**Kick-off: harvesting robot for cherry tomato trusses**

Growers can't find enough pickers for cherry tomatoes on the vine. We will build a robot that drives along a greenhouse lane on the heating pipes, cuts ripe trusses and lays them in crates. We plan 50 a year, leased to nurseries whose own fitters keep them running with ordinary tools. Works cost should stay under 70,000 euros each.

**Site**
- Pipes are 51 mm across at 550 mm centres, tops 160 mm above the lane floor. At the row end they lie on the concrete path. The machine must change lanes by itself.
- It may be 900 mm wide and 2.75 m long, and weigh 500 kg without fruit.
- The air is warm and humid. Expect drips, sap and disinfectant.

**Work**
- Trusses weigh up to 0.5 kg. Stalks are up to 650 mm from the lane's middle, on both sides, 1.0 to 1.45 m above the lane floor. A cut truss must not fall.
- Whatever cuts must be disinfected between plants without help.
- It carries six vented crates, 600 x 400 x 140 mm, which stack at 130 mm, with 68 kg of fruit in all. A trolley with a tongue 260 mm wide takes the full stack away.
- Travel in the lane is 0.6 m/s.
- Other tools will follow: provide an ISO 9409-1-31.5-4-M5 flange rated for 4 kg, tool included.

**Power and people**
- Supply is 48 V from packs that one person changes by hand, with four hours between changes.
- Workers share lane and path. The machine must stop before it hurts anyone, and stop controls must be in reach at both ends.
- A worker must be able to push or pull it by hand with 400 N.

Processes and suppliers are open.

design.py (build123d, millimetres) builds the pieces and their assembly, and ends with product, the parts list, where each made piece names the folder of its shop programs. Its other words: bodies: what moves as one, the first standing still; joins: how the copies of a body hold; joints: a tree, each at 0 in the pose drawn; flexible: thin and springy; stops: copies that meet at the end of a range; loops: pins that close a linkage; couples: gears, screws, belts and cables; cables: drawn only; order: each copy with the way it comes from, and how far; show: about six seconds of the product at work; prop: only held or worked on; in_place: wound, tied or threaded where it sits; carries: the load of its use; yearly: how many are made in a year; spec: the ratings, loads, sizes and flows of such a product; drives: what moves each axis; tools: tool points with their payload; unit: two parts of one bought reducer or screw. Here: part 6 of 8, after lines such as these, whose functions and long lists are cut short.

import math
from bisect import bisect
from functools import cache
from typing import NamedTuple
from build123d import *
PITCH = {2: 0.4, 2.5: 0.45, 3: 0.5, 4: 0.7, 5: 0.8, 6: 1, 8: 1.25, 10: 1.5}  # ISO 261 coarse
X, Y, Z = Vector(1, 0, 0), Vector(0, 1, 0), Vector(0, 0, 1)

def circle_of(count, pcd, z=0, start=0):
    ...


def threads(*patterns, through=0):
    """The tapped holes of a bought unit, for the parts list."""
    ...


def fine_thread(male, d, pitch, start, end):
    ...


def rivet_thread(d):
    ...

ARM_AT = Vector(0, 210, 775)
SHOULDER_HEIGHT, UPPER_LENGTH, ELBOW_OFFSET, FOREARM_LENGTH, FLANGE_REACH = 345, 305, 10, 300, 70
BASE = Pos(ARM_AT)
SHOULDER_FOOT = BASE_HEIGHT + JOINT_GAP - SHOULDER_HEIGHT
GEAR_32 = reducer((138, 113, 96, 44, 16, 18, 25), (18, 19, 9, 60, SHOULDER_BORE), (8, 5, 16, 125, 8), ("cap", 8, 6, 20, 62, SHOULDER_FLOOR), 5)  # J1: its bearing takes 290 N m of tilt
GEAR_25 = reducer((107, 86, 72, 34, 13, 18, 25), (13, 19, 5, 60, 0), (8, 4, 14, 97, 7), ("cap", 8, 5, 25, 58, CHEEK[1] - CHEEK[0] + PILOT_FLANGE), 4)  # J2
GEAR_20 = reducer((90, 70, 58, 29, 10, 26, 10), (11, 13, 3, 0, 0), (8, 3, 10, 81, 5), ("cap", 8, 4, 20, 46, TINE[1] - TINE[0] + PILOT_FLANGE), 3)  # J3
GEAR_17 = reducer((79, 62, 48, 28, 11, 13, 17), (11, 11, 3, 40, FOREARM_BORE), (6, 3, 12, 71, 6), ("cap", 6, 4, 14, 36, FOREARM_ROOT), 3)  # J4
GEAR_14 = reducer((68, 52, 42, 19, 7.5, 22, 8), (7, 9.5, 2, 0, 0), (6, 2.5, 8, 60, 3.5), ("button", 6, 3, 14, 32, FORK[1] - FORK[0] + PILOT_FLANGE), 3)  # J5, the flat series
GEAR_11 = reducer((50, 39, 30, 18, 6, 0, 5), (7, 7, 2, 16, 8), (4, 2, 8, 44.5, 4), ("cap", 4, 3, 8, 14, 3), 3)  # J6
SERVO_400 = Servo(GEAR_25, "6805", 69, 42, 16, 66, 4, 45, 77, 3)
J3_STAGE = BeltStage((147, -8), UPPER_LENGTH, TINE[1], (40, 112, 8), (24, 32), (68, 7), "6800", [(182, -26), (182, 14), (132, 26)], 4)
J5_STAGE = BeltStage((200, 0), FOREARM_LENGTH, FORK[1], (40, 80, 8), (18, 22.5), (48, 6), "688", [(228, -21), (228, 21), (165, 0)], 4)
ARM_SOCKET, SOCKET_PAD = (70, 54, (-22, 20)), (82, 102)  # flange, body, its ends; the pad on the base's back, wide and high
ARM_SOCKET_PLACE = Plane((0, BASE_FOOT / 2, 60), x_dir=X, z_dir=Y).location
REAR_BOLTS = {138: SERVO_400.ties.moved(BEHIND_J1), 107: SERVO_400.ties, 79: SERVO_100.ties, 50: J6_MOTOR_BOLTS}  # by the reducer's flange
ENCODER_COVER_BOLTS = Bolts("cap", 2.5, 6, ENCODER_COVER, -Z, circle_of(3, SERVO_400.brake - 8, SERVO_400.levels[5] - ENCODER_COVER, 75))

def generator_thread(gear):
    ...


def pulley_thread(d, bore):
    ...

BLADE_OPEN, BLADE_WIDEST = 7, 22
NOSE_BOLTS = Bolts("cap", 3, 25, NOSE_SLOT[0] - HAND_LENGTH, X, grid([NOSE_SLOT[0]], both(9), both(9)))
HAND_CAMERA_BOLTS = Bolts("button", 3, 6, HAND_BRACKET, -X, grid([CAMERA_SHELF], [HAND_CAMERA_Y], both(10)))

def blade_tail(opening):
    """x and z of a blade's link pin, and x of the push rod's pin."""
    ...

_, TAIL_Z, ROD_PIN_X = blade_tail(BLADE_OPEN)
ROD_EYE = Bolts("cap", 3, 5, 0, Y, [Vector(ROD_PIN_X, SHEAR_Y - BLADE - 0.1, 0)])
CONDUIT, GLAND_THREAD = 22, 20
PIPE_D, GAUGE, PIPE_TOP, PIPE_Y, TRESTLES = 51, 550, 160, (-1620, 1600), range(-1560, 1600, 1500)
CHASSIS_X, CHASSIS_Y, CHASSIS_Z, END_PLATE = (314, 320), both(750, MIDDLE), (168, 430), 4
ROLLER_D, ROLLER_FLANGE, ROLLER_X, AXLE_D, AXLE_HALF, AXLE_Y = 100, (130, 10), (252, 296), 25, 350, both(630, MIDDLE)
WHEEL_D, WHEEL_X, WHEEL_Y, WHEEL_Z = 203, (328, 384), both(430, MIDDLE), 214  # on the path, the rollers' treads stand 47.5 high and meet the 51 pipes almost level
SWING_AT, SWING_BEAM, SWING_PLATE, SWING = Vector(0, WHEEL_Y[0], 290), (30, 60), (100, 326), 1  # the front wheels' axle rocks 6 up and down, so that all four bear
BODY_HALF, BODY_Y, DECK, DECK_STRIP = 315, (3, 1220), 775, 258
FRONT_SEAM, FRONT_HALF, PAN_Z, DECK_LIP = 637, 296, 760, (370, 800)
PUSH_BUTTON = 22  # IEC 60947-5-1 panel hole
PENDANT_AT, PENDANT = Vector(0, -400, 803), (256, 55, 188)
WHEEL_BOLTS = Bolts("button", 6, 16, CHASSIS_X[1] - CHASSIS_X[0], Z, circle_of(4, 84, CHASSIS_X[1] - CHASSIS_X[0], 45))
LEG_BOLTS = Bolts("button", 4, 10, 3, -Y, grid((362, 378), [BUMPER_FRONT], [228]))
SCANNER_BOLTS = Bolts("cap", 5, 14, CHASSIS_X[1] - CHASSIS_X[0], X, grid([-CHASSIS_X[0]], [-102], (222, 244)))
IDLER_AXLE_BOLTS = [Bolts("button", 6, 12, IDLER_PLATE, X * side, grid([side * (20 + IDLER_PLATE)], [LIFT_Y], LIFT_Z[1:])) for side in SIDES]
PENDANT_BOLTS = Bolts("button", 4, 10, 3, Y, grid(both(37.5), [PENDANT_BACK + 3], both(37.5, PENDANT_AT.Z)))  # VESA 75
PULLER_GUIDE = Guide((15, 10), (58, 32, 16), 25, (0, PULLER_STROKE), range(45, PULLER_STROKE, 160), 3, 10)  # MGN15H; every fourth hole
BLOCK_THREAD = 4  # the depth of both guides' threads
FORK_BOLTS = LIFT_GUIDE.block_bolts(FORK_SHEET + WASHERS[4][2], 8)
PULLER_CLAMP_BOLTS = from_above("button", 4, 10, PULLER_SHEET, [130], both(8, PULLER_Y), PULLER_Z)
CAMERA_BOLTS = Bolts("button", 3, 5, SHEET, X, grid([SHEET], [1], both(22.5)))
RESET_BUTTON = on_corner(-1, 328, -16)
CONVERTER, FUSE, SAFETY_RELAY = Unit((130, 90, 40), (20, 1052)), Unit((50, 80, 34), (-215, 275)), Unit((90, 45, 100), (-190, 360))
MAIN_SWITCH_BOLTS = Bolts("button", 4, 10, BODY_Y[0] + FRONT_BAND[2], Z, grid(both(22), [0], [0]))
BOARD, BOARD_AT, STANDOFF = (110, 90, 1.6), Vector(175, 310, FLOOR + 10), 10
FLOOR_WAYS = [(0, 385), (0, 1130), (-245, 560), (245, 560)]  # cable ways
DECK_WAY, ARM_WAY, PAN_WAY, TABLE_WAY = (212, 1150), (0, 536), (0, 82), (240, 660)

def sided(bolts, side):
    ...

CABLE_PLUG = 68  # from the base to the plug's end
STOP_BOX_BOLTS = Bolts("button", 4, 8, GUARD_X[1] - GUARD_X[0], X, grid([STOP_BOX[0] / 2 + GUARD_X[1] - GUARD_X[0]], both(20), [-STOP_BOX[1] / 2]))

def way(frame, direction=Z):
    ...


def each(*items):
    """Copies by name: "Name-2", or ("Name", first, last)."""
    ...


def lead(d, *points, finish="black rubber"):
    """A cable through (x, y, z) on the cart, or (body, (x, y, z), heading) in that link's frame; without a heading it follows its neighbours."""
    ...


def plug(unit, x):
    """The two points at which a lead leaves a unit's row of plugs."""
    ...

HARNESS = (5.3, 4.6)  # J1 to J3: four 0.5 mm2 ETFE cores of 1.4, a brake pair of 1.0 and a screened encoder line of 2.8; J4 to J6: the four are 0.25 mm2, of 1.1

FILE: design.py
SOCKET_BACK, PLUG_BACK = ((BASE * ARM_SOCKET_PLACE * Pos(0, 0, z)).position for z in (ARM_SOCKET[2][0], CABLE_PLUG))
SERVICE_LOOP = ((28, 36, 48), (52, -10, 26), (14, -50, 16), (-28, -32, 22), (-12, -6, 44))  # in the base; it takes J1's twist too


def mains(*points):
    """Plus and minus of the 48 V rail, side by side: single cores of 16 mm2."""
    def beside(point, dx):
        return (point[0], beside(point[1], dx), *point[2:]) if isinstance(point[0], str) else (point[0] + dx, *point[1:])
    return [lead(9, *[beside(point, dx) for point in points], finish=finish) for dx, finish in ((-5, "red rubber"), (5, "black rubber"))]


def arm_lead(k, last, *end):
    """The laced cores of one axis: the k-th of five bundles in the harness, as far as the joint named."""
    u, v, _ = circle_of(5, 9)[k]
    row, half, edge = 5.4 * (k - 2), 2.5 * (2 * k - 7), 5 * (k - 3)
    route = {
        "J2": [("cart", tuple(SOCKET_BACK + Vector(3 * u, 0, 3 * v)), -Y), *[tuple(ARM_AT + Vector(x + u, y + v / 2, z + v)) for x, y, z in SERVICE_LOOP], ("cart", (u, ARM_AT.Y + v, DECK + 80), Z),
               ("shoulder", (SHOULDER_FOOT + 4, -u, -v), X), ("shoulder", (-122, row, -22)), ("shoulder", (-108, row, -58), -Z), ("shoulder", (-88, row, -76), X), ("shoulder", (-50, row - 26, -79)),
               *[("upper arm", (x, row, z), heading) for x, z, heading in ((-22, -80, X), (-6, -64, Z), (-6, -56, Z), (10, -40, X), (32, -40, X))]],  # bends of radius 16
        "J3": [("upper arm", (70, row, -36), X)],
        "J4": [("upper arm", (102, edge - 12, -38), X), ("upper arm", (119, edge - 12, -52)), ("upper arm", (142, edge - 10, -63), X), ("upper arm", (UPPER_LENGTH - 24, edge, -69), X),
               ("upper arm", (UPPER_LENGTH + u, v, -54), Z), ("elbow", (u, v, -38), Z)],
        "J5": [("elbow", (40, half - ELBOW_OFFSET, 0), X), ("elbow", (60, half - ELBOW_OFFSET, 0), X), ("forearm", (142, half, 0), X)],
        "J6": [("forearm", (166, half, -22)), ("forearm", (192, half, -46), X), ("forearm", (FOREARM_LENGTH - 16, 0, -49), X), ("forearm", (FOREARM_LENGTH, 0, -37), Z), ("wrist", (0, 0, -27), Z)]}
    return lead(HARNESS[k > 1], *[point for name in route if name <= last for point in route[name]], *end)


def wheel_lead(side, y, hole, driver, x):
    body = "swing axle" if y == SWING_AT.Y else "cart"
    return lead(7, *plug(driver, x), (hole[0] + side * 8, hole[1], 590), ("cart", (hole[0] + side * 8, hole[1], 420), -Z), (side * 20, y + 75, 300), (side * 70, y + 15, WHEEL_Z + 8),
                (body, (side * (CHASSIS_X[0] - 200), y, WHEEL_Z), X * side))


def deck_lead(side, k, start, *end, row=0):
    """Up from the electrics through the deck."""
    x, y = side * DECK_WAY[0] + 8 * (k - 1), DECK_WAY[1] + 9 * row
    return lead(5, *start, (x, y - 60, 650), ("cart", (x, y, 750), Z), ("cart", (x, y, 800), Z), *end)


def jumper(body, first, second):
    """From the back of one panel lamp or button to that of its neighbour."""
    a, b, out = (first * Pos(0, 0, -22)).position, (second * Pos(0, 0, -22)).position, way(first, Z)
    return lead(3, (body, tuple(a), -out), (body, tuple((a + b) / 2 - out * 14)), (body, tuple(b), out))


def reset_lead(end, x, beside, *under_floor):
    """From the safety relay down through the floor, and along the outside of the chassis to the reset button at one end."""
    way_down, button = FLOOR_WAYS[2], end * RESET_BUTTON
    outside = [tuple((end * Pos(*point)).position) for point in ((-350, 380, 380), (-350, 120, 365), (-332, -20, 322), (-326, -100, 326))]
    return lead(4, *plug(SAFETY_RELAY, x), (-235, 485, 580), ("cart", (way_down[0] + beside, way_down[1] + 9, 420), -Z), *under_floor, *outside,
                ("cart", tuple((button * Pos(0, 0, -22)).position), way(button)))


def mast_lead(k, start, *end):
    """The k-th of seven leads that go up the mast round the hand camera's cable."""
    u, v, _ = circle_of(7, 14.5)[k]
    return lead(4, *start, (30 + u, 420, 660 - v), (u, 250, 640 - v), (u, 110, 675), ("cart", (PAN_WAY[0] + u, PAN_WAY[1] + v, PAN_Z), Z), *end)


def board(x, y):
    at = BOARD_AT + Vector(x, y, 12)
    return [("cart", tuple(at), Z), tuple(at + Z * 40)]


ROD_RANGE = [blade_tail(opening)[2] - ROD_PIN_X for opening in (0, BLADE_WIDEST)]
TRAVEL_RANGE = [PIPE_Y[0] + 60 - AXLE_Y[0], PIPE_Y[1] - 60 - AXLE_Y[1]]  # as far as the pipes are drawn; a lane has no other limit

product = {
    "name": "Truss tomato harvesting rail robot",
    "yearly": 50,
    "pieces": {
        "Pipe trestle": {"bought": "pipe rail trestle for 550 centres", "finish": "zinc steel", "grams": 1200},
        "Heating pipe": {"bought": "greenhouse heating pipe 51 x 2.25", "finish": "#c9a98a paint", "grams": 8600},
        "Axle bearing housing": {"bought": "flange bearing unit PCJT25 with eccentric clamp collar", "finish": "dark grey paint", "grams": 450},
        "Axle bearing insert": {"bought": "flange bearing unit PCJT25 with eccentric clamp collar", "finish": "steel", "grams": 100},
        "Conveyor bearing housing": {"bought": "flange bearing unit KFL001 with clamp collar", "finish": "dark grey paint", "grams": 45},
        "Conveyor bearing insert": {"bought": "flange bearing unit KFL001 with clamp collar", "finish": "steel", "grams": 12},
        "Chassis side": {"folder": "chassis_side", "material": "mild steel S235", "finish": "#1c1c1e paint"},
        "Chassis end": {"folder": "chassis_end", "material": "mild steel S235", "finish": "#1c1c1e paint"},
        "Drive hanger": {"folder": "drive_hanger", "material": "mild steel S235", "finish": "#1c1c1e paint"},
        "Cross tube": {"folder": "cross_tube", "material": "mild steel S235", "finish": "#1c1c1e paint"},
        "Tail end": {"folder": "tail_end", "material": "mild steel S235", "finish": "#1c1c1e paint"},
        "Swing lug": {"folder": "swing_lug", "material": "mild steel S235", "finish": "#1c1c1e paint"},
        "Swing beam": {"folder": "swing_beam", "material": "mild steel S235", "finish": "#1c1c1e paint"},
        "Swing plate": {"folder": "swing_plate", "material": "mild steel S235", "finish": "#1c1c1e paint"},
        "Swing boss": {"folder": "swing_boss", "material": "mild steel S235", "finish": "#1c1c1e paint"},
        "Swing bush": {"bought": "flanged bronze plain bearing 16 x 18 x 17", "finish": "brass", "grams": 10},
        "Sleeve 16x40": {"bought": "hardened pivot sleeve 16 x 10.5 x 40", "finish": "steel", "grams": 35},
        "Nut M10": {"bought": "ISO4032 M10", "finish": "stainless steel"},
        "Weld nut M10": {"bought": "hexagon weld nut DIN 929 M10", "finish": "steel", "material": "mild steel S235", "grams": 10, "threads": fine_thread(False, 10, PITCH[10], 0, 8)},
        "Rivet nut M6": {"bought": "thin-head rivet nut M6, knurled", "finish": "zinc steel", "material": "mild steel S235", "grams": 3, "threads": fine_thread(False, 6, PITCH[6], *rivet_thread(6))},
        "Wheel gearmotor": {"bought": "planetary geared wheel motor 48 V 200 W 40:1 with brake, encoder and taper roller bearings for 5 kN", "finish": "#8d9094 paint", "grams": 3500, "threads": threads(WHEEL_BOLTS)},
        "Wheel gearmotor shaft": {"bought": "planetary geared wheel motor 48 V 200 W 40:1 with brake, encoder and taper roller bearings for 5 kN", "finish": "steel", "grams": 340},
        "Button screw M6x16": {"bought": "ISO7380 M6x16", "finish": "stainless steel"},
        "Mecanum wheel left": {"bought": "mecanum wheel 203, left hand, dished hub with taper clamp bush", "finish": "#55585c paint", "grams": 3200},
        "Mecanum wheel right": {"bought": "mecanum wheel 203, right hand, dished hub with taper clamp bush", "finish": "#55585c paint", "grams": 3200},
        "Axle": {"folder": "axle", "material": "stainless steel 303", "finish": "stainless steel"},
        "Rail roller": {"folder": "rail_roller", "material": "steel C45", "finish": "blackened steel"},
        "Lift shaft": {"folder": "lift_shaft", "material": "stainless steel 303", "finish": "stainless steel"},
        "Roller pin": {"bought": "ISO2338 6x45"},
        "Cap screw M10x25": {"bought": "ISO4762 M10x25", "finish": "stainless steel"},
        "Travel gearmotor": {"bought": "bevel geared motor 48 V 400 W 25:1, hollow shaft 25 with clamp ring, brake and encoder", "finish": "#8d9094 paint", "grams": 4300},
        "Travel gearmotor output": {"bought": "bevel geared motor 48 V 400 W 25:1, hollow shaft 25 with clamp ring, brake and encoder", "finish": "steel", "grams": 350},
        "Cap screw M6x65": {"bought": "ISO4762 M6x65", "finish": "stainless steel"},
        "Lift gearmotor": {"bought": "bevel geared motor 48 V 200 W 90:1, hollow shaft 25 with clamp ring, brake and multi-turn absolute encoder", "finish": "#8d9094 paint", "grams": 3900},
        "Lift gearmotor output": {"bought": "bevel geared motor 48 V 200 W 90:1, hollow shaft 25 with clamp ring, brake and multi-turn absolute encoder", "finish": "steel", "grams": 350},
        "Lift pulley": {"bought": "timing pulley AT5, 45 teeth, with taper clamp bush 25", "finish": "aluminium", "grams": 190},
        "Laser scanner": {"bought": "safety laser scanner 24 V 6 W", "finish": "#141416 plastic", "grams": 600, "threads": threads(SCANNER_BOLTS)},
        "Cap screw M5x14": {"bought": "ISO4762 M5x14", "finish": "stainless steel"},
        "Floor plate": {"folder": "floor_plate", "material": "mild steel S235", "finish": "#1c1c1e paint"},
        "Upright": {"folder": "upright", "material": "mild steel S235", "finish": "#1c1c1e paint"},
        "Top rail": {"folder": "top_rail", "material": "mild steel S235", "finish": "#1c1c1e paint"},
        "Front rail": {"folder": "front_rail", "material": "mild steel S235", "finish": "#1c1c1e paint"},
        "Tiller rail": {"folder": "tiller_rail", "material": "mild steel S235", "finish": "#1c1c1e paint"},
        "Middle rail": {"folder": "middle_rail", "material": "mild steel S235", "finish": "#1c1c1e paint"},
        "Rear rail": {"folder": "rear_rail", "material": "mild steel S235", "finish": "#1c1c1e paint"},
        "Pedestal leg": {"folder": "pedestal_leg", "material": "mild steel S235", "finish": "#1c1c1e paint"},
        "Pedestal rail": {"folder": "pedestal_rail", "material": "mild steel S235", "finish": "#1c1c1e paint"},
        "Pedestal top": {"folder": "pedestal_top", "material": "mild steel S235", "finish": "#1c1c1e paint"},
        "Post foot": {"folder": "post_foot", "material": "mild steel S235", "finish": "#1c1c1e paint"},
        "Battery tray": {"folder": "battery_tray", "material": "mild steel S235", "finish": "#1c1c1e paint"},
        "Rivet nut M5": {"bought": "thin-head rivet nut M5, knurled", "finish": "zinc steel", "material": "mild steel S235", "grams": 1.5, "threads": fine_thread(False, 5, PITCH[5], *rivet_thread(5))},
        "Grommet 36": {"bought": "push-in cable grommet 36", "finish": "black rubber", "material": "TPE", "grams": 4},
        "Grommet 24": {"bought": "push-in cable grommet 24", "finish": "black rubber", "material": "TPE", "grams": 2},
        "Grommet 16": {"bought": "push-in cable grommet 16", "finish": "black rubber", "material": "TPE", "grams": 1},
        "Arm controller": {"bought": "six-axis servo controller 230 V 1.2 kVA with two-channel safe stop input", "finish": "#3a3d42 paint", "grams": 11000},
        "Button screw M4x6": {"bought": "ISO7380 M4x6", "finish": "stainless steel"},
        "Inverter": {"bought": "sine inverter 48 V to 230 V 1500 W with residual current breaker", "finish": "#2f4f7a paint", "grams": 3900},
        "Vision computer": {"bought": "fanless vision computer 24 V 60 W with radio", "finish": "#26282b paint", "grams": 2200},
        "Converter": {"bought": "DC converter 48 V to 24 V 360 W", "finish": "aluminium", "grams": 800},
        "Contactor": {"bought": "DC contactor 48 V 100 A with mirror contact, coil 24 V", "finish": "black plastic", "grams": 450},
        "Main fuse": {"bought": "fuse block with an 80 A, a 40 A and a 15 A fuse and a minus bar", "finish": "black plastic", "grams": 220},
        "Branch fuses": {"bought": "fuse block with four 25 A fuses and a minus bar", "finish": "black plastic", "grams": 180},
        "Safety relay": {"bought": "two-channel safety relay 24 V with instant and delayed outputs and contactor feedback", "finish": "#e2c21c plastic", "grams": 350},
        "Main switch": {"bought": "lockable battery isolator switch 48 V 125 A", "finish": "#26262a plastic", "grams": 180, "threads": threads(MAIN_SWITCH_BOLTS)},
        "Battery combiner": {"bought": "battery combiner 48 V, with a 60 A fuse and a two-way solid-state switch for each pack", "finish": "#26282b paint", "grams": 480},
        "Precharge unit": {"bought": "precharge unit 48 V, resistor and relay", "finish": "black plastic", "grams": 110},
        "Encoder battery": {"bought": "encoder backup battery 3.6 V in its box", "finish": "black plastic", "grams": 70},
        "Motor driver": {"bought": "multi-channel servo driver 48 V 25 A with brake outputs, safe torque off and 24 V logic supply", "finish": "#26282b paint", "grams": 450},
        "Earth bar": {"bought": "earth terminal bar, four ways", "finish": "brass", "grams": 35},
        "Cap screw M4x10": {"bought": "ISO4762 M4x10", "finish": "stainless steel"},
        "Standoff": {"bought": "hexagon standoff M3x10, male and female", "finish": "brass", "grams": 2, "threads": [{"male": True, "d": 3, "pitch": 0.5, "from": [0, 0, 0], "to": [0, 0, -4]}, {"male": False, "d": 3, "pitch": 0.5, "from": [0, 0, STANDOFF], "to": [0, 0, STANDOFF - 7]}]},
        "Interface board": {"folder": "interface_board", "material": "FR4", "finish": "green plastic"},
        "Button screw M3x6": {"bought": "ISO7380 M3x6", "finish": "stainless steel"},
        "Battery socket": {"bought": "blind-mate battery socket 48 V 80 A with key pin and magnetic latch 70 N", "finish": "#7c7f84 plastic", "grams": 110},
        "Back panel": {"folder": "back_panel", "material": "galvanised steel DX51D", "finish": "#b7c0a6 zinc steel"},
        "Filter fan": {"bought": "snap-in filter fan 150 x 150 with mat, 24 V 4 W, blowing outward, IP54", "finish": "#c9ccc8 plastic", "material": "ABS", "grams": 300},
        "Button screw M4x10": {"bought": "ISO7380 M4x10", "finish": "stainless steel"},
        "Button screw M5x12": {"bought": "ISO7380 M5x12", "finish": "stainless steel"},
        "Lift rail": {"bought": "profile rail guide 15 with two blocks and end stops", "finish": "steel", "grams": 1350},
        "Lift block": {"bought": "profile rail guide 15 with two blocks and end stops", "finish": "steel", "grams": 180, "threads": threads(FORK_BOLTS, through=BLOCK_THREAD)},
        "Idler plate": {"folder": "idler_plate", "material": "stainless steel 304", "finish": "#b4b0ae stainless steel"},
        "Idler axle": {"bought": "idler pulley AT5 70 with ball bearings and axle", "finish": "steel", "grams": 70, "threads": threads(*IDLER_AXLE_BOLTS)},
        "Lift idler": {"bought": "idler pulley AT5 70 with ball bearings and axle", "finish": "#2a2a2c plastic", "grams": 120},
        "Post left": {"folder": "post_left", "material": "aluminium 6063-T6", "finish": "#8e979b aluminium"},
        "Cap screw M4x14": {"bought": "ISO4762 M4x14", "finish": "stainless steel"},
        "Button screw M5x8": {"bought": "ISO7380 M5x8", "finish": "stainless steel"},
        "Button screw M6x12": {"bought": "ISO7380 M6x12", "finish": "stainless steel"},
        "Idler hood": {"folder": "idler_hood", "material": "PA12", "finish": "#2b2a2e plastic"},
        "Cap screw M4x50": {"bought": "ISO4762 M4x50", "finish": "stainless steel"},
        "Nut M4": {"bought": "ISO4032 M4", "finish": "stainless steel"},
        "Cap screw M6x14": {"bought": "ISO4762 M6x14", "finish": "stainless steel"},
        "Post right": {"folder": "post_right", "material": "aluminium 6063-T6", "finish": "#8e979b aluminium"},
        "Lift end switch": {"bought": "inductive end switch 24 V, range 8", "finish": "#e08a1e plastic", "grams": 20},
        "Cap screw M3x20": {"bought": "ISO4762 M3x20", "finish": "stainless steel"},
        "Lift tray": {"folder": "lift_tray", "material": "mild steel S235", "finish": "zinc steel"},
        "Fork left": {"folder": "fork_left", "material": "mild steel S235", "finish": "zinc steel"},
        "Fork right": {"folder": "fork_right", "material": "mild steel S235", "finish": "zinc steel"},
        "Centring cone": {"folder": "centring_cone", "material": "mild steel S235", "finish": "zinc steel"},
        "Washer M4": {"bought": "ISO7089 M4", "finish": "stainless steel"},
        "Washer M3": {"bought": "ISO7089 M3", "finish": "stainless steel"},
        "Lift belt clamp": {"bought": "belt clamp and tensioner AT5 x 16", "finish": "aluminium", "grams": 90},
        "Cap screw M4x25": {"bought": "ISO4762 M4x25", "finish": "stainless steel"},
        "Lift belt": {"bought": "toothed belt AT5 x 15, steel cord, open length", "finish": "#26262a rubber", "material": "rubber", "grams": 150},
        "Guard plate": {"folder": "guard_plate", "material": "stainless steel 304", "finish": "#b4b0ae stainless steel"},
        "Side panel": {"folder": "side_panel", "material": "galvanised steel DX51D", "finish": "#b7c0a6 zinc steel"},
        "Filter louvre": {"bought": "snap-in filter louvre 150 x 150 with mat, IP54", "finish": "#c9ccc8 plastic", "material": "ABS", "grams": 120},
        "Lower front": {"folder": "lower_front", "material": "stainless steel 304", "finish": "#9a9593 stainless steel"},
        "Front band": {"folder": "front_band", "material": "stainless steel 304", "finish": "#9a9593 stainless steel"},
        "Battery jamb": {"folder": "battery_jamb", "material": "stainless steel 304", "finish": "#9a9593 stainless steel"},
        "Upper front": {"folder": "upper_front", "material": "galvanised steel DX51D", "finish": "#b7c0a6 zinc steel"},
        "Front lip": {"folder": "front_lip", "material": "galvanised steel DX51D", "finish": "#b7c0a6 zinc steel"},
        "Tiller plate": {"folder": "tiller_plate", "material": "mild steel S235", "finish": "#1c1c1e paint"},
        "Tiller": {"folder": "tiller", "material": "mild steel S235", "finish": "#1c1c1e paint"},
        "Tiller head": {"folder": "tiller_head", "material": "mild steel S235", "finish": "#1c1c1e paint"},
        "Button screw M8x60": {"bought": "ISO7380 M8x60", "finish": "stainless steel"},
        "Sleeve 12x37": {"bought": "steel spacer sleeve 12 x 9 x 37", "finish": "zinc steel", "material": "mild steel S235", "grams": 15},
        "Nut M8": {"bought": "ISO4032 M8", "finish": "stainless steel"},
        "Arm pan": {"folder": "arm_pan", "material": "galvanised steel DX51D", "finish": "#aab8b4 zinc steel"},
        "Pedestal seal": {"folder": "pedestal_seal", "material": "rubber EPDM", "finish": "black rubber"},
        "Drain": {"bought": "push-in drain 16 with hose tail 9", "finish": "black rubber", "material": "TPE", "grams": 3},
        "Cable entry 24": {"bought": "push-in split cable entry 24, IP65", "finish": "black rubber", "material": "TPE", "grams": 6},
        "Cable entry 36": {"bought": "push-in split cable entry 36, IP65", "finish": "black rubber", "material": "TPE", "grams": 12},
        "Deck": {"folder": "deck", "material": "stainless steel 304", "finish": "#b4b0ae stainless steel"},
        "Deck seal": {"folder": "deck_seal", "material": "foam", "finish": "black rubber"},
        "Sleeve 8x2": {"bought": "stainless spacer sleeve 8 x 4.5 x 2", "finish": "stainless steel", "material": "stainless steel 304", "grams": 0.5},
        "Rivet nut M4": {"bought": "thin-head rivet nut M4, knurled", "finish": "zinc steel", "material": "mild steel S235", "grams": 1, "threads": fine_thread(False, 4, PITCH[4], *rivet_thread(4))},
        "Conveyor stand": {"folder": "conveyor_stand", "material": "mild steel S235", "finish": "#bcd0da zinc steel"},
        "Tie rod": {"folder": "tie_rod", "material": "aluminium 6061-T6", "finish": "aluminium"},
        "Cap screw M6x16": {"bought": "ISO4762 M6x16", "finish": "stainless steel"},
        "Button screw M6x20": {"bought": "ISO7380 M6x20", "finish": "stainless steel"},
        "Conveyor table": {"folder": "conveyor_table", "material": "aluminium 5052-H32", "finish": "aluminium"},
        "Button screw M4x8": {"bought": "ISO7380 M4x8", "finish": "stainless steel"},
        "Puller rail": {"bought": "miniature rail guide 15 with block and end stops", "finish": "steel", "grams": 720},
        "Puller block": {"bought": "miniature rail guide 15 with block and end stops", "finish": "steel", "grams": 95, "threads": threads(PULLER_GUIDE.block_bolts(0, 0), through=BLOCK_THREAD)},
        "Cap screw M3x10": {"bought": "ISO4762 M3x10", "finish": "stainless steel"},
        "Conveyor cheek left": {"folder": "conveyor_cheek_left", "material": "stainless steel 304", "finish": "#b4b0ae stainless steel"},
        "Conveyor cheek right": {"folder": "conveyor_cheek_right", "material": "stainless steel 304", "finish": "#b4b0ae stainless steel"},
        "Belt bed": {"folder": "belt_bed", "material": "acetal (POM)", "finish": "white plastic"},
        "Button screw M5x16": {"bought": "ISO7380 M5x16", "finish": "stainless steel"},
        "Conveyor pulley": {"bought": "timing pulley T5, 23 teeth, with clamp hub 12", "finish": "aluminium", "grams": 60},
        "Conveyor drive shaft": {"folder": "conveyor_drive_shaft", "material": "stainless steel 303", "finish": "stainless steel"},
        "Conveyor return shaft": {"folder": "conveyor_return_shaft", "material": "stainless steel 303", "finish": "stainless steel"},
        "Cap screw M6x18": {"bought": "ISO4762 M6x18", "finish": "stainless steel"},
        "Conveyor gearmotor": {"bought": "worm geared motor 48 V 40 W 30:1, hollow shaft 12 with clamp ring and multi-turn absolute encoder", "finish": "#8d9094 paint", "grams": 420},
        "Conveyor gearmotor output": {"bought": "worm geared motor 48 V 40 W 30:1, hollow shaft 12 with clamp ring and multi-turn absolute encoder", "finish": "steel", "grams": 40},
        "Cap screw M3x35": {"bought": "ISO4762 M3x35", "finish": "stainless steel"},
        "Conveyor belt": {"bought": "toothed belt T5 x 25, open length", "finish": "#8a6248 rubber", "material": "rubber", "grams": 90},
        "Puller spacer": {"folder": "puller_spacer", "material": "aluminium 6061-T6", "finish": "aluminium"},
        "Puller": {"folder": "puller", "material": "stainless steel 304", "finish": "#b4b0ae stainless steel"},
        "Puller clamp": {"bought": "belt clamp and tensioner T5 x 25", "finish": "aluminium", "grams": 22, "threads": threads(PULLER_CLAMP_BOLTS, through=10.1)},
        "Stop plate": {"folder": "stop_plate", "material": "stainless steel 304", "finish": "#b4b0ae stainless steel"},
        "Button screw M4x12": {"bought": "ISO7380 M4x12", "finish": "stainless steel"},
        "Crate sensor": {"bought": "diffuse photo sensor 24 V", "finish": "#2a4a8a plastic", "grams": 20},
        "Gate left": {"folder": "gate_left", "material": "stainless steel 304", "finish": "#b4b0ae stainless steel"},
        "Gate right": {"folder": "gate_right", "material": "stainless steel 304", "finish": "#b4b0ae stainless steel"},
        "Gate tooth": {"folder": "gate_tooth", "material": "stainless steel 304", "finish": "#b4b0ae stainless steel"},
        "Cap screw M3x16": {"bought": "ISO4762 M3x16", "finish": "stainless steel"},
        "Gate rib": {"folder": "gate_rib", "material": "stainless steel 304", "finish": "#b4b0ae stainless steel"},
        "Gate shaft": {"folder": "gate_shaft", "material": "stainless steel 304", "finish": "stainless steel"},
        "Gate lug": {"folder": "gate_lug", "material": "mild steel S235", "finish": "zinc steel"},
        "Gate bush": {"bought": "flanged plain bearing 12 x 14", "finish": "#d9cf9a plastic", "material": "acetal (POM)", "grams": 1},
        "Gate arm left": {"folder": "gate_arm_left", "material": "mild steel S235", "finish": "#1c1c1e paint"},
        "Side cover left": {"folder": "side_cover_left", "material": "steel DC01", "finish": "#1c1c1e paint"},
        "Arm plug": {"bought": "ribbed tube end plug 50 x 25", "finish": "black plastic", "material": "HDPE", "grams": 8},
        "Sleeve 10x22": {"bought": "steel spacer sleeve 10 x 7 x 22", "finish": "zinc steel", "material": "mild steel S235", "grams": 7},
        "Button screw M6x35": {"bought": "ISO7380 M6x35", "finish": "stainless steel"},
        "Button screw M5x14": {"bought": "ISO7380 M5x14", "finish": "stainless steel"},
        "Gate gearmotor": {"bought": "self-locking worm geared motor 48 V 15 W 400:1, hollow shaft 12 with clamp ring and multi-turn absolute encoder", "finish": "#8d9094 paint", "grams": 420},
        "Gate gearmotor output": {"bought": "self-locking worm geared motor 48 V 15 W 400:1, hollow shaft 12 with clamp ring and multi-turn absolute encoder", "finish": "steel", "grams": 40},
        "Gate arm right": {"folder": "gate_arm_right", "material": "mild steel S235", "finish": "#1c1c1e paint"},
        "Side cover right": {"folder": "side_cover_right", "material": "steel DC01", "finish": "#1c1c1e paint"},
        "Cup holder": {"folder": "cup_holder", "material": "stainless steel 304", "finish": "#b4b0ae stainless steel"},
        "Disinfectant cup": {"bought": "wide-mouth jar 100 x 125", "finish": "#eef0f4 plastic", "material": "HDPE", "grams": 70},
        "Arm connector": {"bought": "keyed bulkhead connector, 24 power and 48 signal contacts, IP67", "finish": "#8d9094 paint", "grams": 320, "threads": fine_thread(True, ARM_SOCKET[1], 2, ARM_SOCKET[2][1], 5)},
        "Arm cable plug": {"bought": "keyed cable plug with coupling ring, 24 power and 48 signal contacts, IP67", "finish": "#8d9094 paint", "grams": 260, "threads": fine_thread(False, ARM_SOCKET[1], 2, 8, ARM_SOCKET[2][1])},
        "Reducer 32 case": {"bought": "strain wave reducer size 32, 80:1, with crossed roller bearing, lip seal and rear cover", "finish": "steel", "grams": 1500, "threads": threads(REAR_BOLTS[GEAR_32.flange], through=GEAR_32.cover)},
        "Reducer 32 output": {"bought": "strain wave reducer size 32, 80:1, with crossed roller bearing, lip seal and rear cover", "finish": "steel", "grams": 1000, "threads": threads(GEAR_32.drive, through=GEAR_32.disc)},
        "Wave generator 32": {"bought": "strain wave reducer size 32, 80:1, with crossed roller bearing, lip seal and rear cover", "finish": "steel", "grams": 280},
        "Reducer 25 case": {"bought": "strain wave reducer size 25, 120:1, with crossed roller bearing, lip seal and rear cover", "finish": "steel", "grams": 700, "threads": threads(REAR_BOLTS[GEAR_25.flange])},
        "Reducer 25 output": {"bought": "strain wave reducer size 25, 120:1, with crossed roller bearing, lip seal and rear cover", "finish": "steel", "grams": 480, "threads": threads(GEAR_25.drive, through=GEAR_25.disc)},
        "Wave generator 25": {"bought": "strain wave reducer size 25, 120:1, with crossed roller bearing, lip seal and rear cover", "finish": "steel", "grams": 150},
        "Reducer 20 case": {"bought": "strain wave reducer size 20, 80:1, with crossed roller bearing, lip seal and rear cover", "finish": "steel", "grams": 420},
        "Reducer 20 output": {"bought": "strain wave reducer size 20, 80:1, with crossed roller bearing, lip seal and rear cover", "finish": "steel", "grams": 240, "threads": threads(GEAR_20.drive, through=GEAR_20.disc)},
        "Wave generator 20": {"bought": "strain wave reducer size 20, 80:1, with crossed roller bearing, lip seal and rear cover", "finish": "steel", "grams": 80, "threads": generator_thread(GEAR_20)},
        "Reducer 17 case": {"bought": "strain wave reducer size 17, 80:1, with crossed roller bearing, lip seal and rear cover", "finish": "steel", "grams": 290, "threads": threads(REAR_BOLTS[GEAR_17.flange])},
        "Reducer 17 output": {"bought": "strain wave reducer size 17, 80:1, with crossed roller bearing, lip seal and rear cover", "finish": "steel", "grams": 170, "threads": threads(GEAR_17.drive, through=GEAR_17.disc)},
        "Wave generator 17": {"bought": "strain wave reducer size 17, 80:1, with crossed roller bearing, lip seal and rear cover", "finish": "steel", "grams": 55},
        "Reducer 14 case": {"bought": "strain wave reducer size 14, flat, 80:1, with crossed roller bearing, lip seal and rear cover", "finish": "steel", "grams": 160},
        "Reducer 14 output": {"bought": "strain wave reducer size 14, flat, 80:1, with crossed roller bearing, lip seal and rear cover", "finish": "steel", "grams": 70, "threads": threads(GEAR_14.drive, through=GEAR_14.disc)},
        "Wave generator 14": {"bought": "strain wave reducer size 14, flat, 80:1, with crossed roller bearing, lip seal and rear cover", "finish": "steel", "grams": 35, "threads": generator_thread(GEAR_14)},
        "Reducer 11 case": {"bought": "strain wave reducer size 11, 50:1, with crossed roller bearing, lip seal and rear cover", "finish": "steel", "grams": 70, "threads": threads(REAR_BOLTS[GEAR_11.flange])},
        "Reducer 11 output": {"bought": "strain wave reducer size 11, 50:1, with crossed roller bearing, lip seal and rear cover", "finish": "steel", "grams": 45, "threads": threads(GEAR_11.drive, through=GEAR_11.disc)},
        "Wave generator 11": {"bought": "strain wave reducer size 11, 50:1, with crossed roller bearing, lip seal and rear cover", "finish": "steel", "grams": 15},
        "Bearing 688 inner ring": {"bought": "BEARING 688"},
        "Bearing 688 outer ring": {"bought": "BEARING 688"},
        "Bearing 6800 inner ring": {"bought": "BEARING 6800"},
        "Bearing 6800 outer ring": {"bought": "BEARING 6800"},
        "Bearing 6802 inner ring": {"bought": "BEARING 6802"},
        "Bearing 6802 outer ring": {"bought": "BEARING 6802"},
        "Bearing 6803 inner ring": {"bought": "BEARING 6803"},
        "Bearing 6803 outer ring": {"bought": "BEARING 6803"},
        "Bearing 6805 inner ring": {"bought": "BEARING 6805"},
        "Bearing 6805 outer ring": {"bought": "BEARING 6805"},
        "Bearing 6808 inner ring": {"bought": "sealed ball bearing 6808, 40 x 52 x 7", "finish": "steel", "grams": 14},
        "Bearing 6808 outer ring": {"bought": "sealed ball bearing 6808, 40 x 52 x 7", "finish": "steel", "grams": 19},
        "Arm base": {"folder": "arm_base", "material": "aluminium A356", "finish": "#eef0ee paint"},
        "Shoulder": {"folder": "shoulder", "material": "aluminium A356", "finish": "#eef0ee paint"},
        "Upper arm": {"folder": "upper_arm", "material": "aluminium A356", "finish": "#eef0ee paint"},
        "Elbow": {"folder": "elbow", "material": "aluminium A356", "finish": "#eef0ee paint"},
        "Forearm": {"folder": "forearm", "material": "aluminium A356", "finish": "#eef0ee paint"},
        "Wrist": {"folder": "wrist", "material": "aluminium A356", "finish": "#3b3a42 paint"},
        "Motor housing 400 W": {"folder": "motor_housing_400_w", "material": "aluminium 6061-T6", "finish": "aluminium"},
        "Motor cap 400 W": {"folder": "motor_cap_400_w", "material": "aluminium 6061-T6", "finish": "aluminium"},
        "Rotor shaft 400 W": {"folder": "rotor_shaft_400_w", "material": "alloy steel 42CrMo4", "finish": "steel"},
        "Wave washer 6803": {"bought": "bearing preload wave washer for a 26 bore", "finish": "steel", "flexible": True, "grams": 0.5},
        "Wave washer 6805": {"bought": "bearing preload wave washer for a 37 bore", "finish": "steel", "flexible": True, "grams": 0.5},
        "Cable sleeve 400 W": {"folder": "cable_sleeve_400_w", "material": "stainless steel 304", "finish": "stainless steel"},
        "V-ring 13": {"bought": "V-ring seal 13", "finish": "black rubber", "material": "rubber", "grams": 0.5},
        "V-ring 18": {"bought": "V-ring seal 18", "finish": "black rubber", "material": "rubber", "grams": 0.5},
        "Stator 400 W": {"bought": "frameless servo motor 400 W", "finish": "copper", "grams": 300},
        "Rotor 400 W": {"bought": "frameless servo motor 400 W", "finish": "steel", "grams": 90},
        "Brake 400 W": {"bought": "spring-applied brake 24 V 1.3 N m", "finish": "blackened steel", "grams": 120},
        "Brake disc 400 W": {"bought": "spring-applied brake 24 V 1.3 N m", "finish": "steel", "grams": 50},
        "Encoder 400 W": {"bought": "battery-backed multi-turn absolute ring encoder, bore 25", "finish": "green plastic", "grams": 18, "threads": threads(ENCODER_COVER_BOLTS, through=SERVO_400.levels[4] - SERVO_400.levels[5])},
        "Encoder cover": {"folder": "encoder_cover", "material": "PA12", "finish": "#2b2a2e plastic"},
        "Cap screw M2.5x6": {"bought": "ISO4762 M2.5x6", "finish": "stainless steel"},
        "Encoder disc 400 W": {"bought": "battery-backed multi-turn absolute ring encoder, bore 25", "finish": "steel", "grams": 14},
        "Cap screw M3x18": {"bought": "ISO4762 M3x18", "finish": "stainless steel"},
        "J2 trunnion": {"folder": "j2_trunnion", "material": "alloy steel 42CrMo4", "finish": "steel"},
        "J2 pilot": {"folder": "j2_pilot", "material": "alloy steel 42CrMo4", "finish": "steel"},
        "J2 cable bush": {"bought": "flanged nylon cable bush 35 x 25", "finish": "white plastic", "material": "PA6", "grams": 3},
        "Motor housing 100 W": {"folder": "motor_housing_100_w", "material": "aluminium 6061-T6", "finish": "aluminium"},
        "Motor cap 100 W": {"folder": "motor_cap_100_w", "material": "aluminium 6061-T6", "finish": "aluminium"},
        "Rotor shaft 100 W": {"folder": "rotor_shaft_100_w", "material": "alloy steel 42CrMo4", "finish": "steel"},
        "Cable sleeve 100 W": {"folder": "cable_sleeve_100_w", "material": "stainless steel 304", "finish": "stainless steel"},
        "Stator 100 W": {"bought": "frameless servo motor 100 W", "finish": "copper", "grams": 115},
        "Rotor 100 W": {"bought": "frameless servo motor 100 W", "finish": "steel", "grams": 40},
        "Brake 100 W": {"bought": "spring-applied brake 24 V 0.35 N m", "finish": "blackened steel", "grams": 55},
        "Brake disc 100 W": {"bought": "spring-applied brake 24 V 0.35 N m", "finish": "steel", "grams": 20},
        "Encoder 100 W": {"bought": "battery-backed multi-turn absolute ring encoder, bore 17", "finish": "green plastic", "grams": 10},
        "Encoder disc 100 W": {"bought": "battery-backed multi-turn absolute ring encoder, bore 17", "finish": "steel", "grams": 6},
        "Cap screw M3x40": {"bought": "ISO4762 M3x40", "finish": "stainless steel"},
        "Cap screw M2.5x18": {"bought": "ISO4762 M2.5x18", "finish": "stainless steel"},
        "Cap screw M3x12": {"bought": "ISO4762 M3x12", "finish": "stainless steel"},
        "Elbow cover": {"folder": "elbow_cover", "material": "PA12", "finish": "#eef0ee paint"},
        "Elbow gasket": {"folder": "elbow_gasket", "material": "rubber EPDM", "finish": "#55585c rubber"},
        "Forearm gasket": {"folder": "forearm_gasket", "material": "rubber EPDM", "finish": "#55585c rubber"},
        "Upper arm gasket": {"folder": "upper_arm_gasket", "material": "rubber EPDM", "finish": "#55585c rubber"},
        "Shoulder gasket": {"folder": "shoulder_gasket", "material": "rubber EPDM", "finish": "#55585c rubber"},
        "Cap screw M3x8": {"bought": "ISO4762 M3x8", "finish": "stainless steel"},
        "Dowel 3x12": {"bought": "ISO2338 3x12"},
        "J3 trunnion": {"folder": "j3_trunnion", "material": "alloy steel 42CrMo4", "finish": "steel"},
        "J3 cable bush": {"bought": "flanged nylon cable bush 20 x 20", "finish": "white plastic", "material": "PA6", "grams": 2},
        "J3 input shaft": {"folder": "j3_input_shaft", "material": "alloy steel 42CrMo4", "finish": "steel"},
        "J3 input housing": {"folder": "j3_input_housing", "material": "alloy steel 42CrMo4", "finish": "steel"},
        "J3 motor": {"bought": "AC servo motor 150 W, 40 mm flange, with brake and multi-turn absolute encoder", "finish": "#2a2b2e paint", "grams": 750, "threads": threads(J3_STAGE.motor_bolts)},
        "J3 motor shaft": {"bought": "AC servo motor 150 W, 40 mm flange, with brake and multi-turn absolute encoder", "finish": "steel", "grams": 13},
        "J3 motor plate": {"folder": "j3_motor_plate", "material": "mild steel S235", "finish": "zinc steel"},
        "J3 motor pulley": {"bought": "timing pulley 3M, 26 teeth, hubless, D bore 8, tapped for a set screw", "finish": "aluminium", "grams": 10, "threads": pulley_thread(J3_STAGE.pulleys[0], J3_STAGE.motor[2])},
        "J3 input pulley": {"bought": "timing pulley 3M, 34 teeth, hubless, D bore 10, tapped for a set screw", "finish": "aluminium", "grams": 19, "threads": pulley_thread(J3_STAGE.pulleys[1], GEAR_20.shaft)},
        "Set screw M3x4": {"bought": "ISO4026 M3x4", "finish": "steel"},
        "Button screw M4x45": {"bought": "ISO7380 M4x45", "finish": "steel"},
        "J3 belt": {"bought": "toothed belt 405-3M x 7", "finish": "black rubber", "material": "rubber", "grams": 6},
        "Cap screw M2.5x8": {"bought": "ISO4762 M2.5x8", "finish": "stainless steel"},
        "J6 motor": {"bought": "AC servo motor 30 W, 25 mm body, with brake and multi-turn absolute encoder", "finish": "#2a2b2e paint", "grams": 190},
        "J6 motor shaft": {"bought": "AC servo motor 30 W, 25 mm body, with brake and multi-turn absolute encoder", "finish": "steel", "grams": 4},
        "Cap screw M2x6": {"bought": "ISO4762 M2x6", "finish": "stainless steel"},
        "Cap screw M2x8": {"bought": "ISO4762 M2x8", "finish": "stainless steel"},
        "Tool flange": {"folder": "tool_flange", "material": "stainless steel 303", "finish": "stainless steel"},
        "J5 trunnion": {"folder": "j5_trunnion", "material": "alloy steel 42CrMo4", "finish": "steel"},
        "J5 cable bush": {"bought": "flanged nylon cable bush 10 x 17", "finish": "white plastic", "material": "PA6", "grams": 1},
        "J5 input shaft": {"folder": "j5_input_shaft", "material": "alloy steel 42CrMo4", "finish": "steel"},
        "J5 input housing": {"folder": "j5_input_housing", "material": "alloy steel 42CrMo4", "finish": "steel"},
        "J5 motor": {"bought": "AC servo motor 50 W, 40 mm flange, with brake and multi-turn absolute encoder", "finish": "#2a2b2e paint", "grams": 480, "threads": threads(J5_STAGE.motor_bolts)},
        "J5 motor shaft": {"bought": "AC servo motor 50 W, 40 mm flange, with brake and multi-turn absolute encoder", "finish": "steel", "grams": 7},
        "J5 motor plate": {"folder": "j5_motor_plate", "material": "mild steel S235", "finish": "zinc steel"},
        "Button screw M3x8": {"bought": "ISO7380 M3x8", "finish": "stainless steel"},
        "J5 motor pulley": {"bought": "timing pulley 3M, 20 teeth, hubless, D bore 8, tapped for a set screw", "finish": "aluminium", "grams": 6, "threads": pulley_thread(J5_STAGE.pulleys[0], J5_STAGE.motor[2])},
        "J5 input pulley": {"bought": "timing pulley 3M, 24 teeth, hubless, D bore 8, tapped for a set screw", "finish": "aluminium", "grams": 9, "threads": pulley_thread(J5_STAGE.pulleys[1], GEAR_14.shaft)},
        "Button screw M3x35": {"bought": "ISO7380 M3x35", "finish": "steel"},
        "J5 belt": {"bought": "toothed belt 267-3M x 6", "finish": "black rubber", "material": "rubber", "grams": 6},
        "Shoulder cover drive side": {"folder": "shoulder_cover_drive_side", "material": "PA12", "finish": "#eef0ee paint"},
        "Service plug": {"bought": "blanking plug 18", "finish": "#77797a plastic", "material": "TPE", "grams": 3},
        "Blanking plug 19": {"bought": "ribbed blanking plug 19", "finish": "#eef0ee plastic", "material": "TPE", "grams": 1},
        "Blanking plug 48": {"bought": "ribbed blanking plug 48", "finish": "#eef0ee plastic", "material": "TPE", "grams": 6},
        "Blanking plug 74": {"bought": "ribbed blanking plug 74", "finish": "#eef0ee plastic", "material": "TPE", "grams": 14},
        "Shoulder cover cable side": {"folder": "shoulder_cover_cable_side", "material": "PA12", "finish": "#eef0ee paint"},
        "Upper arm cover belt side": {"folder": "upper_arm_cover_belt_side", "material": "PA12", "finish": "#eef0ee paint"},
        "Upper arm cover cable side": {"folder": "upper_arm_cover_cable_side", "material": "PA12", "finish": "#eef0ee paint"},
        "Forearm cover belt side": {"folder": "forearm_cover_belt_side", "material": "PA12", "finish": "#eef0ee paint"},
        "Forearm cover cable side": {"folder": "forearm_cover_cable_side", "material": "PA12", "finish": "#eef0ee paint"},
        "Conduit clamp": {"bought": "conduit holder 22", "finish": "black plastic", "grams": 25},
        "Dress plate": {"folder": "dress_plate", "material": "galvanised steel DX51D", "finish": "#9db4b8 zinc steel"},
        "Hand connector": {"bought": "hybrid connector with holder", "finish": "#2c2e36 plastic", "grams": 60},
        "Conduit gland": {"bought": "conduit fitting 22, M20 x 1.5", "finish": "black plastic", "grams": 12, "threads": fine_thread(True, GLAND_THREAD, 1.5, 0, -12)},
        "Gland nut": {"bought": "lock nut M20 x 1.5", "finish": "black plastic", "material": "PA6", "threads": fine_thread(False, GLAND_THREAD, 1.5, 0, 4)},
        "Dowel 5x12": {"bought": "ISO2338 5x12"},
        "Hand frame": {"folder": "hand_frame", "material": "aluminium 6061-T6", "finish": "aluminium"},
        "Push rod actuator": {"bought": "self-locking electric linear actuator 48 V 200 N, stroke 15, with end sensors", "finish": "#c9ccd4 aluminium", "grams": 210, "threads": threads(NOSE_BOLTS)},
        "Push rod": {"bought": "self-locking electric linear actuator 48 V 200 N, stroke 15, with end sensors", "finish": "stainless steel", "grams": 30, "threads": threads(ROD_EYE, through=5.8)},
        "Hand floor": {"folder": "hand_floor", "material": "aluminium 5052-H32", "finish": "aluminium"},
        "Nose": {"folder": "nose", "material": "PA12", "finish": "#2b2a2e plastic"},
        "Cap screw M3x25": {"bought": "ISO4762 M3x25", "finish": "stainless steel"},
        "Blade carrier": {"folder": "blade_carrier", "material": "stainless steel 420", "finish": "stainless steel"},
        "Blade": {"folder": "blade", "material": "stainless steel 420", "finish": "stainless steel"},
        "Blade link": {"folder": "blade_link", "material": "mild steel S235", "finish": "steel"},
        "Pivot screw": {"bought": "shoulder screw 5 x 6, M4, with locking patch", "finish": "stainless steel", "threads": [{"male": True, "d": 4, "pitch": PITCH[4], "from": [0, 0, -6.05], "to": [0, 0, -10.05]}]},
        "Link screw": {"bought": "shoulder screw 4 x 3, M3, with locking patch", "finish": "stainless steel", "threads": [{"male": True, "d": 3, "pitch": PITCH[3], "from": [0, 0, -3.2], "to": [0, 0, -6.2]}]},
        "Rod screw": {"bought": "shoulder screw 4 x 6, M3, with locking patch", "finish": "stainless steel", "threads": [{"male": True, "d": 3, "pitch": PITCH[3], "from": [0, 0, -6.1], "to": [0, 0, -11.1]}]},
        "Grip pad": {"folder": "grip_pad", "material": "rubber EPDM", "finish": "#d8d6d0 rubber"},
        "Pad spacer": {"folder": "pad_spacer", "material": "stainless steel 304", "finish": "stainless steel"},
        "Pad plate": {"folder": "pad_plate", "material": "stainless steel 304", "finish": "stainless steel"},
        "Sleeve 5x5": {"bought": "stainless spacer sleeve 5 x 3.2 x 5", "finish": "stainless steel", "material": "stainless steel 304", "grams": 0.5},
        "Button screw M3x14": {"bought": "ISO7380 M3x14", "finish": "stainless steel"},
        "Hand side": {"folder": "hand_side", "material": "aluminium 5052-H32", "finish": "#a5a79c aluminium"},
        "Hand bracket": {"folder": "hand_bracket", "material": "stainless steel 304", "finish": "stainless steel"},
        "Hand camera": {"bought": "stereo depth camera 42 x 42 x 23, USB", "finish": "#26262a paint", "grams": 60, "threads": threads(HAND_CAMERA_BOLTS)},
        "Lamp hood": {"folder": "lamp_hood", "material": "PA12", "finish": "#2b2a2e plastic"},

        "Lamp board": {"folder": "lamp_board", "material": "FR4", "finish": "white plastic"},
        "Lamp window": {"folder": "lamp_window", "material": "acrylic", "finish": "clear"},
        "Button screw M3x10": {"bought": "ISO7380 M3x10", "finish": "stainless steel"},
        "Cap screw M10x30": {"bought": "ISO4762 M10x30", "finish": "stainless steel"},
        "Mast foot": {"folder": "mast_foot", "material": "stainless steel 304", "finish": "#b4b0ae stainless steel"},
        "Mast": {"folder": "mast", "material": "stainless steel 304", "finish": "#8b8680 stainless steel"},
        "Mast cap": {"folder": "mast_cap", "material": "stainless steel 304", "finish": "stainless steel"},
        "Mast head": {"folder": "mast_head", "material": "stainless steel 304", "finish": "#b4b0ae stainless steel"},
        "Mast lid": {"folder": "mast_lid", "material": "stainless steel 304", "finish": "#b4b0ae stainless steel"},
        "Depth camera": {"bought": "stereo depth camera 90 x 25 x 25, USB", "finish": "#2b2a2c paint", "grams": 75, "threads": threads(CAMERA_BOLTS)},
        "Button screw M3x5": {"bought": "ISO7380 M3x5", "finish": "stainless steel"},
        "Cap screw M6x20": {"bought": "ISO4762 M6x20", "finish": "stainless steel"},
        "Upper camera bracket": {"folder": "upper_camera_bracket", "material": "stainless steel 304", "finish": "#b4b0ae stainless steel"},
        "Lower camera bracket": {"folder": "lower_camera_bracket", "material": "stainless steel 304", "finish": "#b4b0ae stainless steel"},
        "Door catch": {"bought": "magnetic door catch 40 N", "finish": "black plastic", "grams": 25},
        "Battery": {"bought": "exchangeable lithium pack 48 V 25 Ah with protection and thermistor", "finish": "#34363a plastic", "grams": 10500},
        "Bumper": {"folder": "bumper", "material": "mild steel S235", "finish": "#1c1c1e paint"},
        "Sill left": {"folder": "sill_left", "material": "steel DC01", "finish": "#1c1c1e paint"},
        "Sill right": {"folder": "sill_right", "material": "steel DC01", "finish": "#1c1c1e paint"},
        "Sill stay": {"folder": "sill_stay", "material": "aluminium 6061-T6", "finish": "aluminium"},
        "Lift guard": {"folder": "lift_guard", "material": "aluminium 5052-H32", "finish": "#1c1c1e paint"},
        "Sleeve 10x28": {"bought": "steel spacer sleeve 10 x 5.5 x 28", "finish": "zinc steel", "material": "mild steel S235", "grams": 12},
        "Skirt side": {"folder": "skirt_side", "material": "steel DC01", "finish": "#2b2d28 paint"},
        "Skirt end": {"folder": "skirt_end", "material": "steel DC01", "finish": "#1c1c1e paint"},
        "Safety edge": {"bought": "pressure-sensitive foam safety bumper 39 x 60, 45 overtravel, self-adhesive", "finish": "#19191b rubber", "material": "rubber", "grams": 520},
        "Lamp lens": {"bought": "LED lane lamp 24 V 3 W green", "finish": "#3cf06a plastic", "grams": 3},
        "Lane lamp right": {"bought": "LED lane lamp 24 V 3 W green", "finish": "#19191b plastic", "grams": 90, "threads": threads(sided(LEG_BOLTS, 1))},
        "Stop button body": {"bought": "emergency stop button 22, two channels", "finish": "#e8b81c plastic", "grams": 30, "threads": fine_thread(True, PUSH_BUTTON, 1, 0, -12)},
        "Stop button head": {"bought": "emergency stop button 22, two channels", "finish": "#d3222a plastic", "grams": 10},
        "Stop box": {"bought": "emergency stop button in a box 68 x 68, two channels, IP65", "finish": "#e8b81c plastic", "grams": 130, "threads": threads(STOP_BOX_BOLTS)},
        "Stop box button": {"bought": "emergency stop button in a box 68 x 68, two channels, IP65", "finish": "#d3222a plastic", "grams": 10},
        "Yellow button": {"bought": "lit push button 22, 24 V", "finish": "#e0b81e plastic", "grams": 20, "threads": fine_thread(True, PUSH_BUTTON, 1, 0, -12)},
        "Black button": {"bought": "push button 22, 24 V", "finish": "black plastic", "grams": 18, "threads": fine_thread(True, PUSH_BUTTON, 1, 0, -12)},
        "Green lamp": {"bought": "signal lamp 22, 24 V", "finish": "#3cf06a plastic", "grams": 16, "threads": fine_thread(True, PUSH_BUTTON, 1, 0, -12)},
        "Button nut": {"bought": "lock nut M22 x 1", "finish": "black plastic", "material": "PA6", "threads": fine_thread(False, PUSH_BUTTON, 1, 0, 5)},
        "Battery door": {"folder": "battery_door", "material": "steel DC01", "finish": "#e4e6ec paint"},
        "Hinge fixed leaf": {"bought": "weld-on piano hinge 446 with 2.5 N m of friction and a stop at 140 degrees", "finish": "#1c1c1e paint", "material": "mild steel S235", "grams": 130},
        "Hinge moving leaf": {"bought": "weld-on piano hinge 446 with 2.5 N m of friction and a stop at 140 degrees", "finish": "#e4e6ec paint", "material": "mild steel S235", "grams": 110},
        "Wing left": {"folder": "wing_left", "material": "steel DC01", "finish": "#cfd2cf paint"},
        "Battery hood": {"folder": "battery_hood", "material": "steel DC01", "finish": "#1c1c1e paint"},
        "Hood seal": {"bought": "clip-on EPDM edge seal for 2 mm sheet, 438 long", "finish": "black rubber", "material": "rubber EPDM", "grams": 22},
        "Wing right": {"folder": "wing_right", "material": "steel DC01", "finish": "#cfd2cf paint"},
        "Pendant": {"bought": "teach pendant with 7.5 inch touch screen, key switch and stop button", "finish": "#37373b plastic", "grams": 1350, "threads": threads(PENDANT_BOLTS.moved(Pos(-PENDANT_AT)))},
        "Pendant keypad": {"bought": "teach pendant with 7.5 inch touch screen, key switch and stop button", "finish": "#b4b5b8 plastic", "grams": 50},
        "Pendant screen": {"bought": "teach pendant with 7.5 inch touch screen, key switch and stop button", "finish": "#f6f6f6 plastic", "grams": 35},
        "Pendant stop button": {"bought": "teach pendant with 7.5 inch touch screen, key switch and stop button", "finish": "#d3222a plastic", "grams": 20},
        "Pendant key switch": {"bought": "teach pendant with 7.5 inch touch screen, key switch and stop button", "finish": "chrome", "grams": 25},
        "Cradle": {"folder": "cradle", "material": "mild steel S235", "finish": "#1c1c1e paint"},
        "Bar bracket": {"folder": "bar_bracket", "material": "stainless steel 304", "finish": "#9d978c stainless steel"},
        "Handlebar": {"folder": "handlebar", "material": "mild steel S235", "finish": "#2b2d36 paint"},
        "Bar plug": {"bought": "ribbed tube end plug 28", "finish": "#2b2d36 plastic", "material": "HDPE", "grams": 6},
        "Crate": {"bought": "Euro crate 600 x 400 x 140, vented", "finish": "#17171a plastic", "material": "HDPE", "grams": 1400, "prop": True},
        "Cap screw M10x65": {"bought": "ISO4762 M10x65", "finish": "stainless steel"},
        "Cap screw M5x16": {"bought": "ISO4762 M5x16", "finish": "stainless steel"},
        "Cap screw M4x8": {"bought": "ISO4762 M4x8", "finish": "stainless steel"},
        "Cap screw M5x12": {"bought": "ISO4762 M5x12", "finish": "stainless steel"},
        "Cap screw M3x55": {"bought": "ISO4762 M3x55", "finish": "stainless steel"},
        "Cap screw M4x45": {"bought": "ISO4762 M4x45", "finish": "stainless steel"},
        "Dowel 5x14": {"bought": "ISO2338 5x14"},
        "Dowel 4x28": {"bought": "ISO2338 4x28"},
        "Cap screw M5x25": {"bought": "ISO4762 M5x25", "finish": "stainless steel"},
        "Dowel 3x20": {"bought": "ISO2338 3x20"},
        "Cap screw M4x20": {"bought": "ISO4762 M4x20", "finish": "stainless steel"},
        "Dowel 3x10": {"bought": "ISO2338 3x10"},
        "Dowel 3x8": {"bought": "ISO2338 3x8"},
        "Dowel 2x6": {"bought": "ISO2338 2x6"},
        "Button screw M5x40": {"bought": "ISO7380 M5x40", "finish": "stainless steel"},
    },
    # The crates only stand on the tray, on each other and on the gates; each is listed with the body that moves it
    "bodies": {
        "track": each(("Pipe trestle", 1, 3), ("Heating pipe", 1, 2)),
        "cart": each(("Chassis side", 1, 2), ("Cross tube", 1, 3), ("Chassis end", 1, 2), "Drive hanger-1", ("Weld nut M10", 1, 12), ("Rivet nut M6", 1, 28), ("Button screw M6x16", 9, 32),
            ("Axle bearing housing", 1, 6), ("Cap screw M10x25", 1, 12), "Travel gearmotor-1", ("Cap screw M6x65", 1, 8), "Lift gearmotor-1", ("Laser scanner", 1, 2),
            ("Cap screw M5x14", 1, 4), "Floor plate-1", ("Battery tray", 1, 2), ("Pedestal leg", 1, 2), "Pedestal top-1", ("Upright", 1, 4), "Tiller rail-1", "Front rail-1", "Rear rail-1",
            ("Top rail", 1, 2), "Middle rail-1", ("Post foot", 1, 2), ("Rivet nut M5", 1, 53), ("Grommet 36", 1, 4), ("Cable entry 36", 1, 3), "Arm controller-1",
            ("Button screw M4x6", 1, 54), "Inverter-1", "Vision computer-1", "Converter-1", ("Contactor", 1, 2), "Main fuse-1", "Branch fuses-1", "Safety relay-1", ("Motor driver", 1, 4),
            "Earth bar-1", ("Cap screw M4x10", 1, 10), ("Cap screw M4x10", 21, 24), ("Standoff", 1, 4), "Interface board-1", ("Button screw M3x6", 1, 4), ("Battery socket", 1, 2),
            "Back panel-1", "Filter fan-1", ("Button screw M4x10", 1, 4), ("Button screw M4x10", 11, 18), ("Button screw M5x12", 1, 33), "Post left-1", ("Lift rail", 1, 2),
